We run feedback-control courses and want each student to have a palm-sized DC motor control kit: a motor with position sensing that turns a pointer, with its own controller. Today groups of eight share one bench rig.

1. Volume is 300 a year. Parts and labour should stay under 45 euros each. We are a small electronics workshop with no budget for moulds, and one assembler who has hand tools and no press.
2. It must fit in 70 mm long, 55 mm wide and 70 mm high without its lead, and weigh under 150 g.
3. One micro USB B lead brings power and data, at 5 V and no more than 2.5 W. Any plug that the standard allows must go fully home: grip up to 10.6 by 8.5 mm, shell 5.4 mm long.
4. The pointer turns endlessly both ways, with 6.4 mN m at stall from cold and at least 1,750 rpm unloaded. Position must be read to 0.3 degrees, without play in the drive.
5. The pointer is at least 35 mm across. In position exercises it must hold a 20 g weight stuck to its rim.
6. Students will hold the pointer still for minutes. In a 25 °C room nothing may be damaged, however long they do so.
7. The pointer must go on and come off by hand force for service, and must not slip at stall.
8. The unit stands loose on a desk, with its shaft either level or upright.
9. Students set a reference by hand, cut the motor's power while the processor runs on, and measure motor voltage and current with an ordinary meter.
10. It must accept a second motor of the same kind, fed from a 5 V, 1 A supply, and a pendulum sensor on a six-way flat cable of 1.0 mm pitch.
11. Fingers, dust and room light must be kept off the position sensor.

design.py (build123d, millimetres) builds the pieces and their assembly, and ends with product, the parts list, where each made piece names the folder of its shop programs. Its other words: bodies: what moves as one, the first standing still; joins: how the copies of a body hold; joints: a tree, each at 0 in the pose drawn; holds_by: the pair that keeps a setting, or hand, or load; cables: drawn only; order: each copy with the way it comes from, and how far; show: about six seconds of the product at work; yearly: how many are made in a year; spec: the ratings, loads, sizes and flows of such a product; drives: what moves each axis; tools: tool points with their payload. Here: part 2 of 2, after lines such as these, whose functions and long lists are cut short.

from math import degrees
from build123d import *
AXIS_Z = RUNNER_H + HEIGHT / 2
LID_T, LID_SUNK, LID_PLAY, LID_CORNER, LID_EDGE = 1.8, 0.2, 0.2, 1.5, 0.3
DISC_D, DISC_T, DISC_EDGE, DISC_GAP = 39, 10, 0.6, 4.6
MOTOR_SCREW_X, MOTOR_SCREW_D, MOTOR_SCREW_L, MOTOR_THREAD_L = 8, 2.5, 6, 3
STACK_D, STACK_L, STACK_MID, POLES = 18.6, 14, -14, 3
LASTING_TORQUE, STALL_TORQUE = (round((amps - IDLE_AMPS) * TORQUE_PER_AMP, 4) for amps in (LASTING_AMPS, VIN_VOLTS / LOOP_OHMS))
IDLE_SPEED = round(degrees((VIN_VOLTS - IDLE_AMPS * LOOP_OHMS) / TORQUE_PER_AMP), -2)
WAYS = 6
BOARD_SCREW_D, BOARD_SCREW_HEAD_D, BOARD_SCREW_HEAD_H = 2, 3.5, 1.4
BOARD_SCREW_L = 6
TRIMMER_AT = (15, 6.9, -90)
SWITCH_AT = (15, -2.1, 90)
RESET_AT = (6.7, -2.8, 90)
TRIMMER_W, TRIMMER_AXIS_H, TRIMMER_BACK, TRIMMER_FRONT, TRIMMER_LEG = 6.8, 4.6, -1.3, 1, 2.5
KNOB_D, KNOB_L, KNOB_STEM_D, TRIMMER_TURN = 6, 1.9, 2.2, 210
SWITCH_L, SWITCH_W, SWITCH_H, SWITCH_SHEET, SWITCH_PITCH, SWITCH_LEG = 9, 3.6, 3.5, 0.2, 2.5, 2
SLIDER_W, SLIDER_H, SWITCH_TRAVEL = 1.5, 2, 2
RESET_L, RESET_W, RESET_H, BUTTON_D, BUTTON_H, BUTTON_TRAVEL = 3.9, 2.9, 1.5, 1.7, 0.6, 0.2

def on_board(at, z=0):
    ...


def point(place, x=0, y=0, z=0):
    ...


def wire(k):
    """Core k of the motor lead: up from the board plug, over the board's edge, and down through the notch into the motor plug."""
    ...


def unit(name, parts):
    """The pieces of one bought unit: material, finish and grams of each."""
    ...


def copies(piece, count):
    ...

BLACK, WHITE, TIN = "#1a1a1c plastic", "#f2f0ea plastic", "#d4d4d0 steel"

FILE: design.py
MOTOR_PARTS = unit("brushed DC motor 365, 24 V 12 ohm, run at 5 V 0.4 A, with knurled shaft end and 334-line optical quadrature encoder", {
    "Motor can": ("steel", "zinc steel", 21.8), "Motor magnet": ("ferrite", "#3a3a3c plastic", 7.6), "Magnet spring": ("steel", "steel", 0.2),
    "Motor bush": ("bronze", "bronze", 1), "Motor end cap": ("PA6", "#d9d2a8 plastic", 1.7), "Motor brush": ("brass", "brass", 0.1),
    "Motor shaft": ("steel", "steel", 1.8), "Rotor stack": ("steel", "steel", 15), "Rotor coil": ("copper", "copper", 2),
    "Rotor spacer": ("brass", "brass", 0.4), "Commutator core": ("PA6", WHITE, 0.2), "Commutator bar": ("copper", "copper", 0.07),
    "Thrust washer": ("PA6", WHITE, 0.01), "Code wheel": ("PET", "#c8ccd0 plastic", 0.3), "Encoder board": ("FR4", "#1d6b3c plastic", 1.3),
    "Encoder sensor": ("PC", BLACK, 0.5), "Encoder socket": ("PA6", WHITE, 0.4)})
MOTOR_PARTS["Motor can"]["threads"] = [{"male": False, "d": MOTOR_SCREW_D, "pitch": 0.45, "from": [x, 0, 0], "to": [x, 0, -MOTOR_THREAD_L]} for x in (-MOTOR_SCREW_X, MOTOR_SCREW_X)]
STATOR = ["Motor can-1", *copies("Motor magnet", 2), "Magnet spring-1", *copies("Motor bush", 2), "Motor end cap-1", *copies("Motor brush", 2), "Encoder board-1", "Encoder sensor-1", "Encoder socket-1"]
ROTOR = ["Motor shaft-1", "Rotor stack-1", *copies("Rotor coil", POLES), "Rotor spacer-1", "Commutator core-1", *copies("Commutator bar", POLES), *copies("Thrust washer", 2), "Code wheel-1"]

# The large parts of the board: what is soldered, and the rest of each.
SOLDERED = [
    (["USB socket-1"], ["USB insert-1"]),
    (copies("Capacitor lead", 2), ["Bulk capacitor-1", "Capacitor base-1"]),
    (["Reset cover-1"], ["Reset switch-1", "Reset button-1"]),
    (["Switch legs-1"], ["Enable switch-1", "Switch frame-1", "Switch slider-1"]),
    *[([f"{piece} pins-{k}"], [f"{piece}-{k}"]) for piece in ("Motor socket", "Power socket") for k in (1, 2)],
    *[([f"Header pin-{2 * k - 1}", f"Header pin-{2 * k}"], [f"Header-{k}"]) for k in (1, 2)],
    (["Flat cable contacts-1"], ["Flat cable socket-1"]),
    (["Trimmer legs-1"], ["Trimmer-1", "Trimmer knob-1"]),
]

product = {
    "name": "MinSegMotor 2 DC control kit",
    "yearly": 300,
    "pieces": {
        "Housing": {"folder": "housing", "material": "PETG", "finish": "#1d1d20 plastic"},  # PETG bears a stalled motor's heat
        "Disc": {"folder": "disc", "material": "PETG", "finish": "#a4a6a8 plastic"},
        "Rear lid": {"folder": "rear_lid", "material": "PETG", "finish": "#1d1d20 plastic"},
        "Controller board": {"folder": "controller_board", "material": "FR4", "finish": "#20242c plastic"},
        "Board screw": {"bought": "pan-head tapping screw 2 x 6, cross recess, JIS B 1122 type 2", "material": "steel", "finish": "nickel", "grams": 0.2,
                        "threads": [{"male": True, "d": BOARD_SCREW_D, "pitch": -0.63, "from": [0, 0, 0], "to": [0, 0, -BOARD_SCREW_L]}]},
        "Lid screw": {"bought": "countersunk tapping screw 2 x 6, cross recess, JIS B 1122 type 2", "material": "steel", "finish": "nickel", "grams": 0.15,
                      "threads": [{"male": True, "d": BOARD_SCREW_D, "pitch": -0.63, "from": [0, 0, -LID_T], "to": [0, 0, -BOARD_SCREW_L]}]},
        "Motor screw": {"bought": "ISO7045 M2.5x6"},  # tightened to 0.1 N m, which puts 9 MPa on the solid front wall
        "Lock washer": {"bought": "DIN137 M2.5"},
        "Foam strip": {"bought": "self-adhesive black EPDM foam strip, 9 x 2 mm", "material": "EPDM", "finish": BLACK, "grams": 0.2},
        **MOTOR_PARTS,
        # The lead's six wires are weighed with its two plugs
        **unit("JST PHR-6 plug, 2.0 mm, 2 A, crimped on the motor lead", {"Motor plug": ("PA6", WHITE, 0.9)}),
        **unit("JST ZHR-6 plug, 1.5 mm, 1 A, crimped on the motor lead", {"Board plug": ("PA6", "#f4f4f6 plastic", 0.7)}),
        **unit("JST B6B-ZR socket, 1.5 mm, 1 A", {"Motor socket": ("PA6", "#b9a48e plastic", 0.15), "Motor socket pins": ("brass", TIN, 0.07)}),
        **unit("JST B2B-ZR socket, 1.5 mm, 1 A", {"Power socket": ("PA6", "#e9e2c6 plastic", 0.07), "Power socket pins": ("brass", TIN, 0.02)}),
        **unit("flat cable socket, 6 ways, 1.0 mm, upright", {"Flat cable socket": ("PBT", BLACK, 0.2), "Flat cable contacts": ("bronze", TIN, 0.1)}),
        **unit("micro USB B socket Amphenol 10118194-0001LF, 5 V 1.8 A", {"USB socket": ("steel", TIN, 0.22), "USB insert": ("PA6", BLACK, 0.04)}),
        **unit("two-pin male header, 2.54 mm, tinned, 3 A", {"Header": ("PBT", BLACK, 0.04), "Header pin": ("brass", TIN, 0.04)}),
        **unit("jumper 2.54 mm, open top, 3 A", {"Jumper": ("PBT", "#d42a30 plastic", 0.08), "Jumper contact": ("bronze", "gold", 0.05)}),
        **unit("trimmer potentiometer RM-063, 1M, side adjust", {"Trimmer": ("PBT", "#1478d2 plastic", 0.15), "Trimmer legs": ("steel", TIN, 0.07), "Trimmer knob": ("PA6", WHITE, 0.06)}),
        **unit("slide switch DPDT MSS22D18, break before make, 0.3 A", {"Enable switch": ("PA6", "#333336 plastic", 0.1), "Switch frame": ("steel", TIN, 0.08), "Switch legs": ("brass", TIN, 0.01), "Switch slider": ("PA6", BLACK, 0.03)}),
        **unit("tactile switch 3 x 4 x 2, surface mount, 1.6 N", {"Reset switch": ("PA6", BLACK, 0.02), "Reset cover": ("steel", TIN, 0.02), "Reset button": ("PA6", BLACK, 0.01)}),
        **unit("polymer capacitor 220 uF 10 V, 6.3 x 6", {"Bulk capacitor": ("aluminium", "aluminium", 0.3), "Capacitor base": ("PPS", BLACK, 0.05), "Capacitor lead": ("copper", TIN, 0.005)}),
    },
    "bodies": {"base": ["Housing-1"], "rotor": ["Disc-1", *ROTOR], "knob": ["Trimmer knob-1"], "slider": ["Switch slider-1"], "button": ["Reset button-1"]},
    "joins": [
        ["Disc-1", "Motor shaft-1", "press"],  # the spring jaws on the knurl
        ["Foam strip-1", "Rear lid-1", "press"],  # round the shroud, where it also sticks
        # Plugs and jumper hold by their sprung contacts and pull off by hand
        ["Motor plug-1", "Encoder socket-1", "press"],
        ["Board plug-1", "Motor socket pins-1", "press"],
        *[["Jumper contact-1", pin, "press"] for pin in copies("Header pin", 2)],
        # Header pins come pressed into their strip
        *[[pin, f"Header-{k // 2 + 1}", "press"] for k, pin in enumerate(copies("Header pin", 4))],
        *[[lead, "Controller board-1", "solder"] for leads, _ in SOLDERED for lead in leads],
    ],
    "joints": [
        {"name": "disc", "type": "hinge", "on": "base", "moves": "rotor", "at": [0, 0, AXIS_Z], "axis": [0, 1, 0]},
        # The trimmer holds by its wiper's friction and the switch by its detent; neither is drawn
        {"name": "reference", "type": "hinge", "on": "base", "moves": "knob", "at": point(on_board(TRIMMER_AT), z=TRIMMER_AXIS_H), "axis": [-1, 0, 0],
         "range": [-TRIMMER_TURN / 2, TRIMMER_TURN / 2], "holds_by": ["Trimmer-1", "Trimmer knob-1"]},
        {"name": "enable", "type": "slide", "on": "base", "moves": "slider", "at": point(on_board(SWITCH_AT), z=SWITCH_H), "axis": [0, 1, 0],
         "range": [0, SWITCH_TRAVEL], "holds_by": ["Enable switch-1", "Switch slider-1"]},
        {"name": "reset", "type": "slide", "on": "base", "moves": "button", "at": point(on_board(RESET_AT), z=RESET_H), "axis": [0, 0, -1],
         "range": [0, BUTTON_TRAVEL], "holds_by": "hand"},  # its dome, not drawn, springs it back
    ],
    # Direct drive on USB power: 5.2 mN m lasting, 6.4 mN m stalled, about 2000 rpm unloaded
    "drives": [{"joint": "disc", "by": ["Motor can-1", "Motor shaft-1"], "rated": LASTING_TORQUE, "peak": STALL_TORQUE, "speed": IDLE_SPEED, "brake": False}],
    "tools": [{"on": "Disc-1", "at": [0, -DISC_GAP - DISC_T, AXIS_Z + DISC_D / 2], "payload_kg": 0.02}],
    # Rails: VBUS 5 V 0.5 A from the USB socket, through resettable fuse F2, soft start Q1 (it charges the capacitors with 0.06 A) and diode D1;
    # or 5 V 1 A on the VIN pad, which a second motor needs, through resettable fuse F1 and diode D6, which blocks swapped leads.
    # Either gives VIN 4.65 V, for the bridge; 3.3 V 0.07 A from regulator U5; 1.1 V from the RP2040. Braking can lift VIN to 7 V, which all on it bear.
    # USB: TVS array U7, on the board's underside beneath the socket, clamps both data lines and VBUS against static discharge
    # Motor, 0.36 A stalled: bridge A of the DRV8833 (0.5 A), through the jumper and sense resistor R13, on the red and yellow cores.
    # Shunts R1 and R12 limit bridges A and B to 0.43 A. Amplifier U6 gives the motor's signed current to ADC2, 2.5 V an ampere about 1.65 V.
    # A lasting stall leaves 1.35 W in the warm winding and brings the can to about 60 C, under the 70 C that PETG bears.
    # Encoder: 3.3 V on blue, ground on black; channels A on white and B on green, to GPIO18 and GPIO19. The trimmer goes to ADC3, the reset button to RUN.
    # Stop: at OFF one pole of the enable switch grounds the bridge's sleep pin, which no processor pin reaches; GPIO16 reads the other pole. No brake, no fan.
    "cables": [wire(k) for k in range(WAYS)],
    "order": [
        {"put": ["Housing-1"]},
        {"group": "motor", "steps": [{"put": [*STATOR, *ROTOR]}]},
        {"put": ["@motor"], "from": [0, 1, 0], "travel": 65},
        *[{"group": f"screw {k}", "steps": [{"put": [f"Motor screw-{k}"]}, {"put": [f"Lock washer-{k}"], "from": [0, 1, 0], "travel": 10}]} for k in (1, 2)],
        *[{"put": [f"@screw {k}"], "from": [0, -1, 0], "travel": 20} for k in (1, 2)],
        {"put": ["Motor plug-1"], "from": [0, 0, 1], "travel": 20},  # straight down through the notch; the lead is too short to reach the code wheel
        {"group": "controller", "steps": [{"put": ["Controller board-1"]}, *[{"put": leads + rest, "from": [0, 0, 1], "travel": 15} for leads, rest in SOLDERED]]},
        {"put": ["@controller"], "from": [0, 0, 1], "travel": 15},
        {"put": copies("Board screw", 4), "from": [0, 0, 1], "travel": 20},
        {"put": ["Board plug-1"], "from": [0, 0, 1], "travel": 12},
        {"put": ["Jumper-1", "Jumper contact-1"], "from": [0, 0, 1], "travel": 12},
        {"put": ["Disc-1"], "from": [0, -1, 0], "travel": 15},  # by hand, up to its floor, with the shaft's rear end supported
        {"group": "lid", "steps": [{"put": ["Rear lid-1"]}, {"put": ["Foam strip-1"], "from": [0, -1, 0], "travel": 10}]},
        {"put": ["@lid"], "from": [0, 1, 0], "travel": 15},
        {"put": copies("Lid screw", 2), "from": [0, 1, 0], "travel": 15},
    ],
    "show": [
        {"move": {"disc": 105, "reference": 45}, "seconds": 0.7},
        {"move": {"disc": 90}, "seconds": 0.4},
        {"move": {"disc": -120, "reference": -45}, "seconds": 1},
        {"move": {"disc": -90}, "seconds": 0.4},
        {"move": {"disc": 990, "reference": 100}, "seconds": 2.4, "steady": True},
        {"move": {"disc": 1080, "enable": SWITCH_TRAVEL}, "seconds": 1},
    ],
    "spec": {"grams": 125, "volts": 5, "watts": 2.5, "loads": [{"joint": "disc", "newton_metres": STALL_TORQUE}]},
}
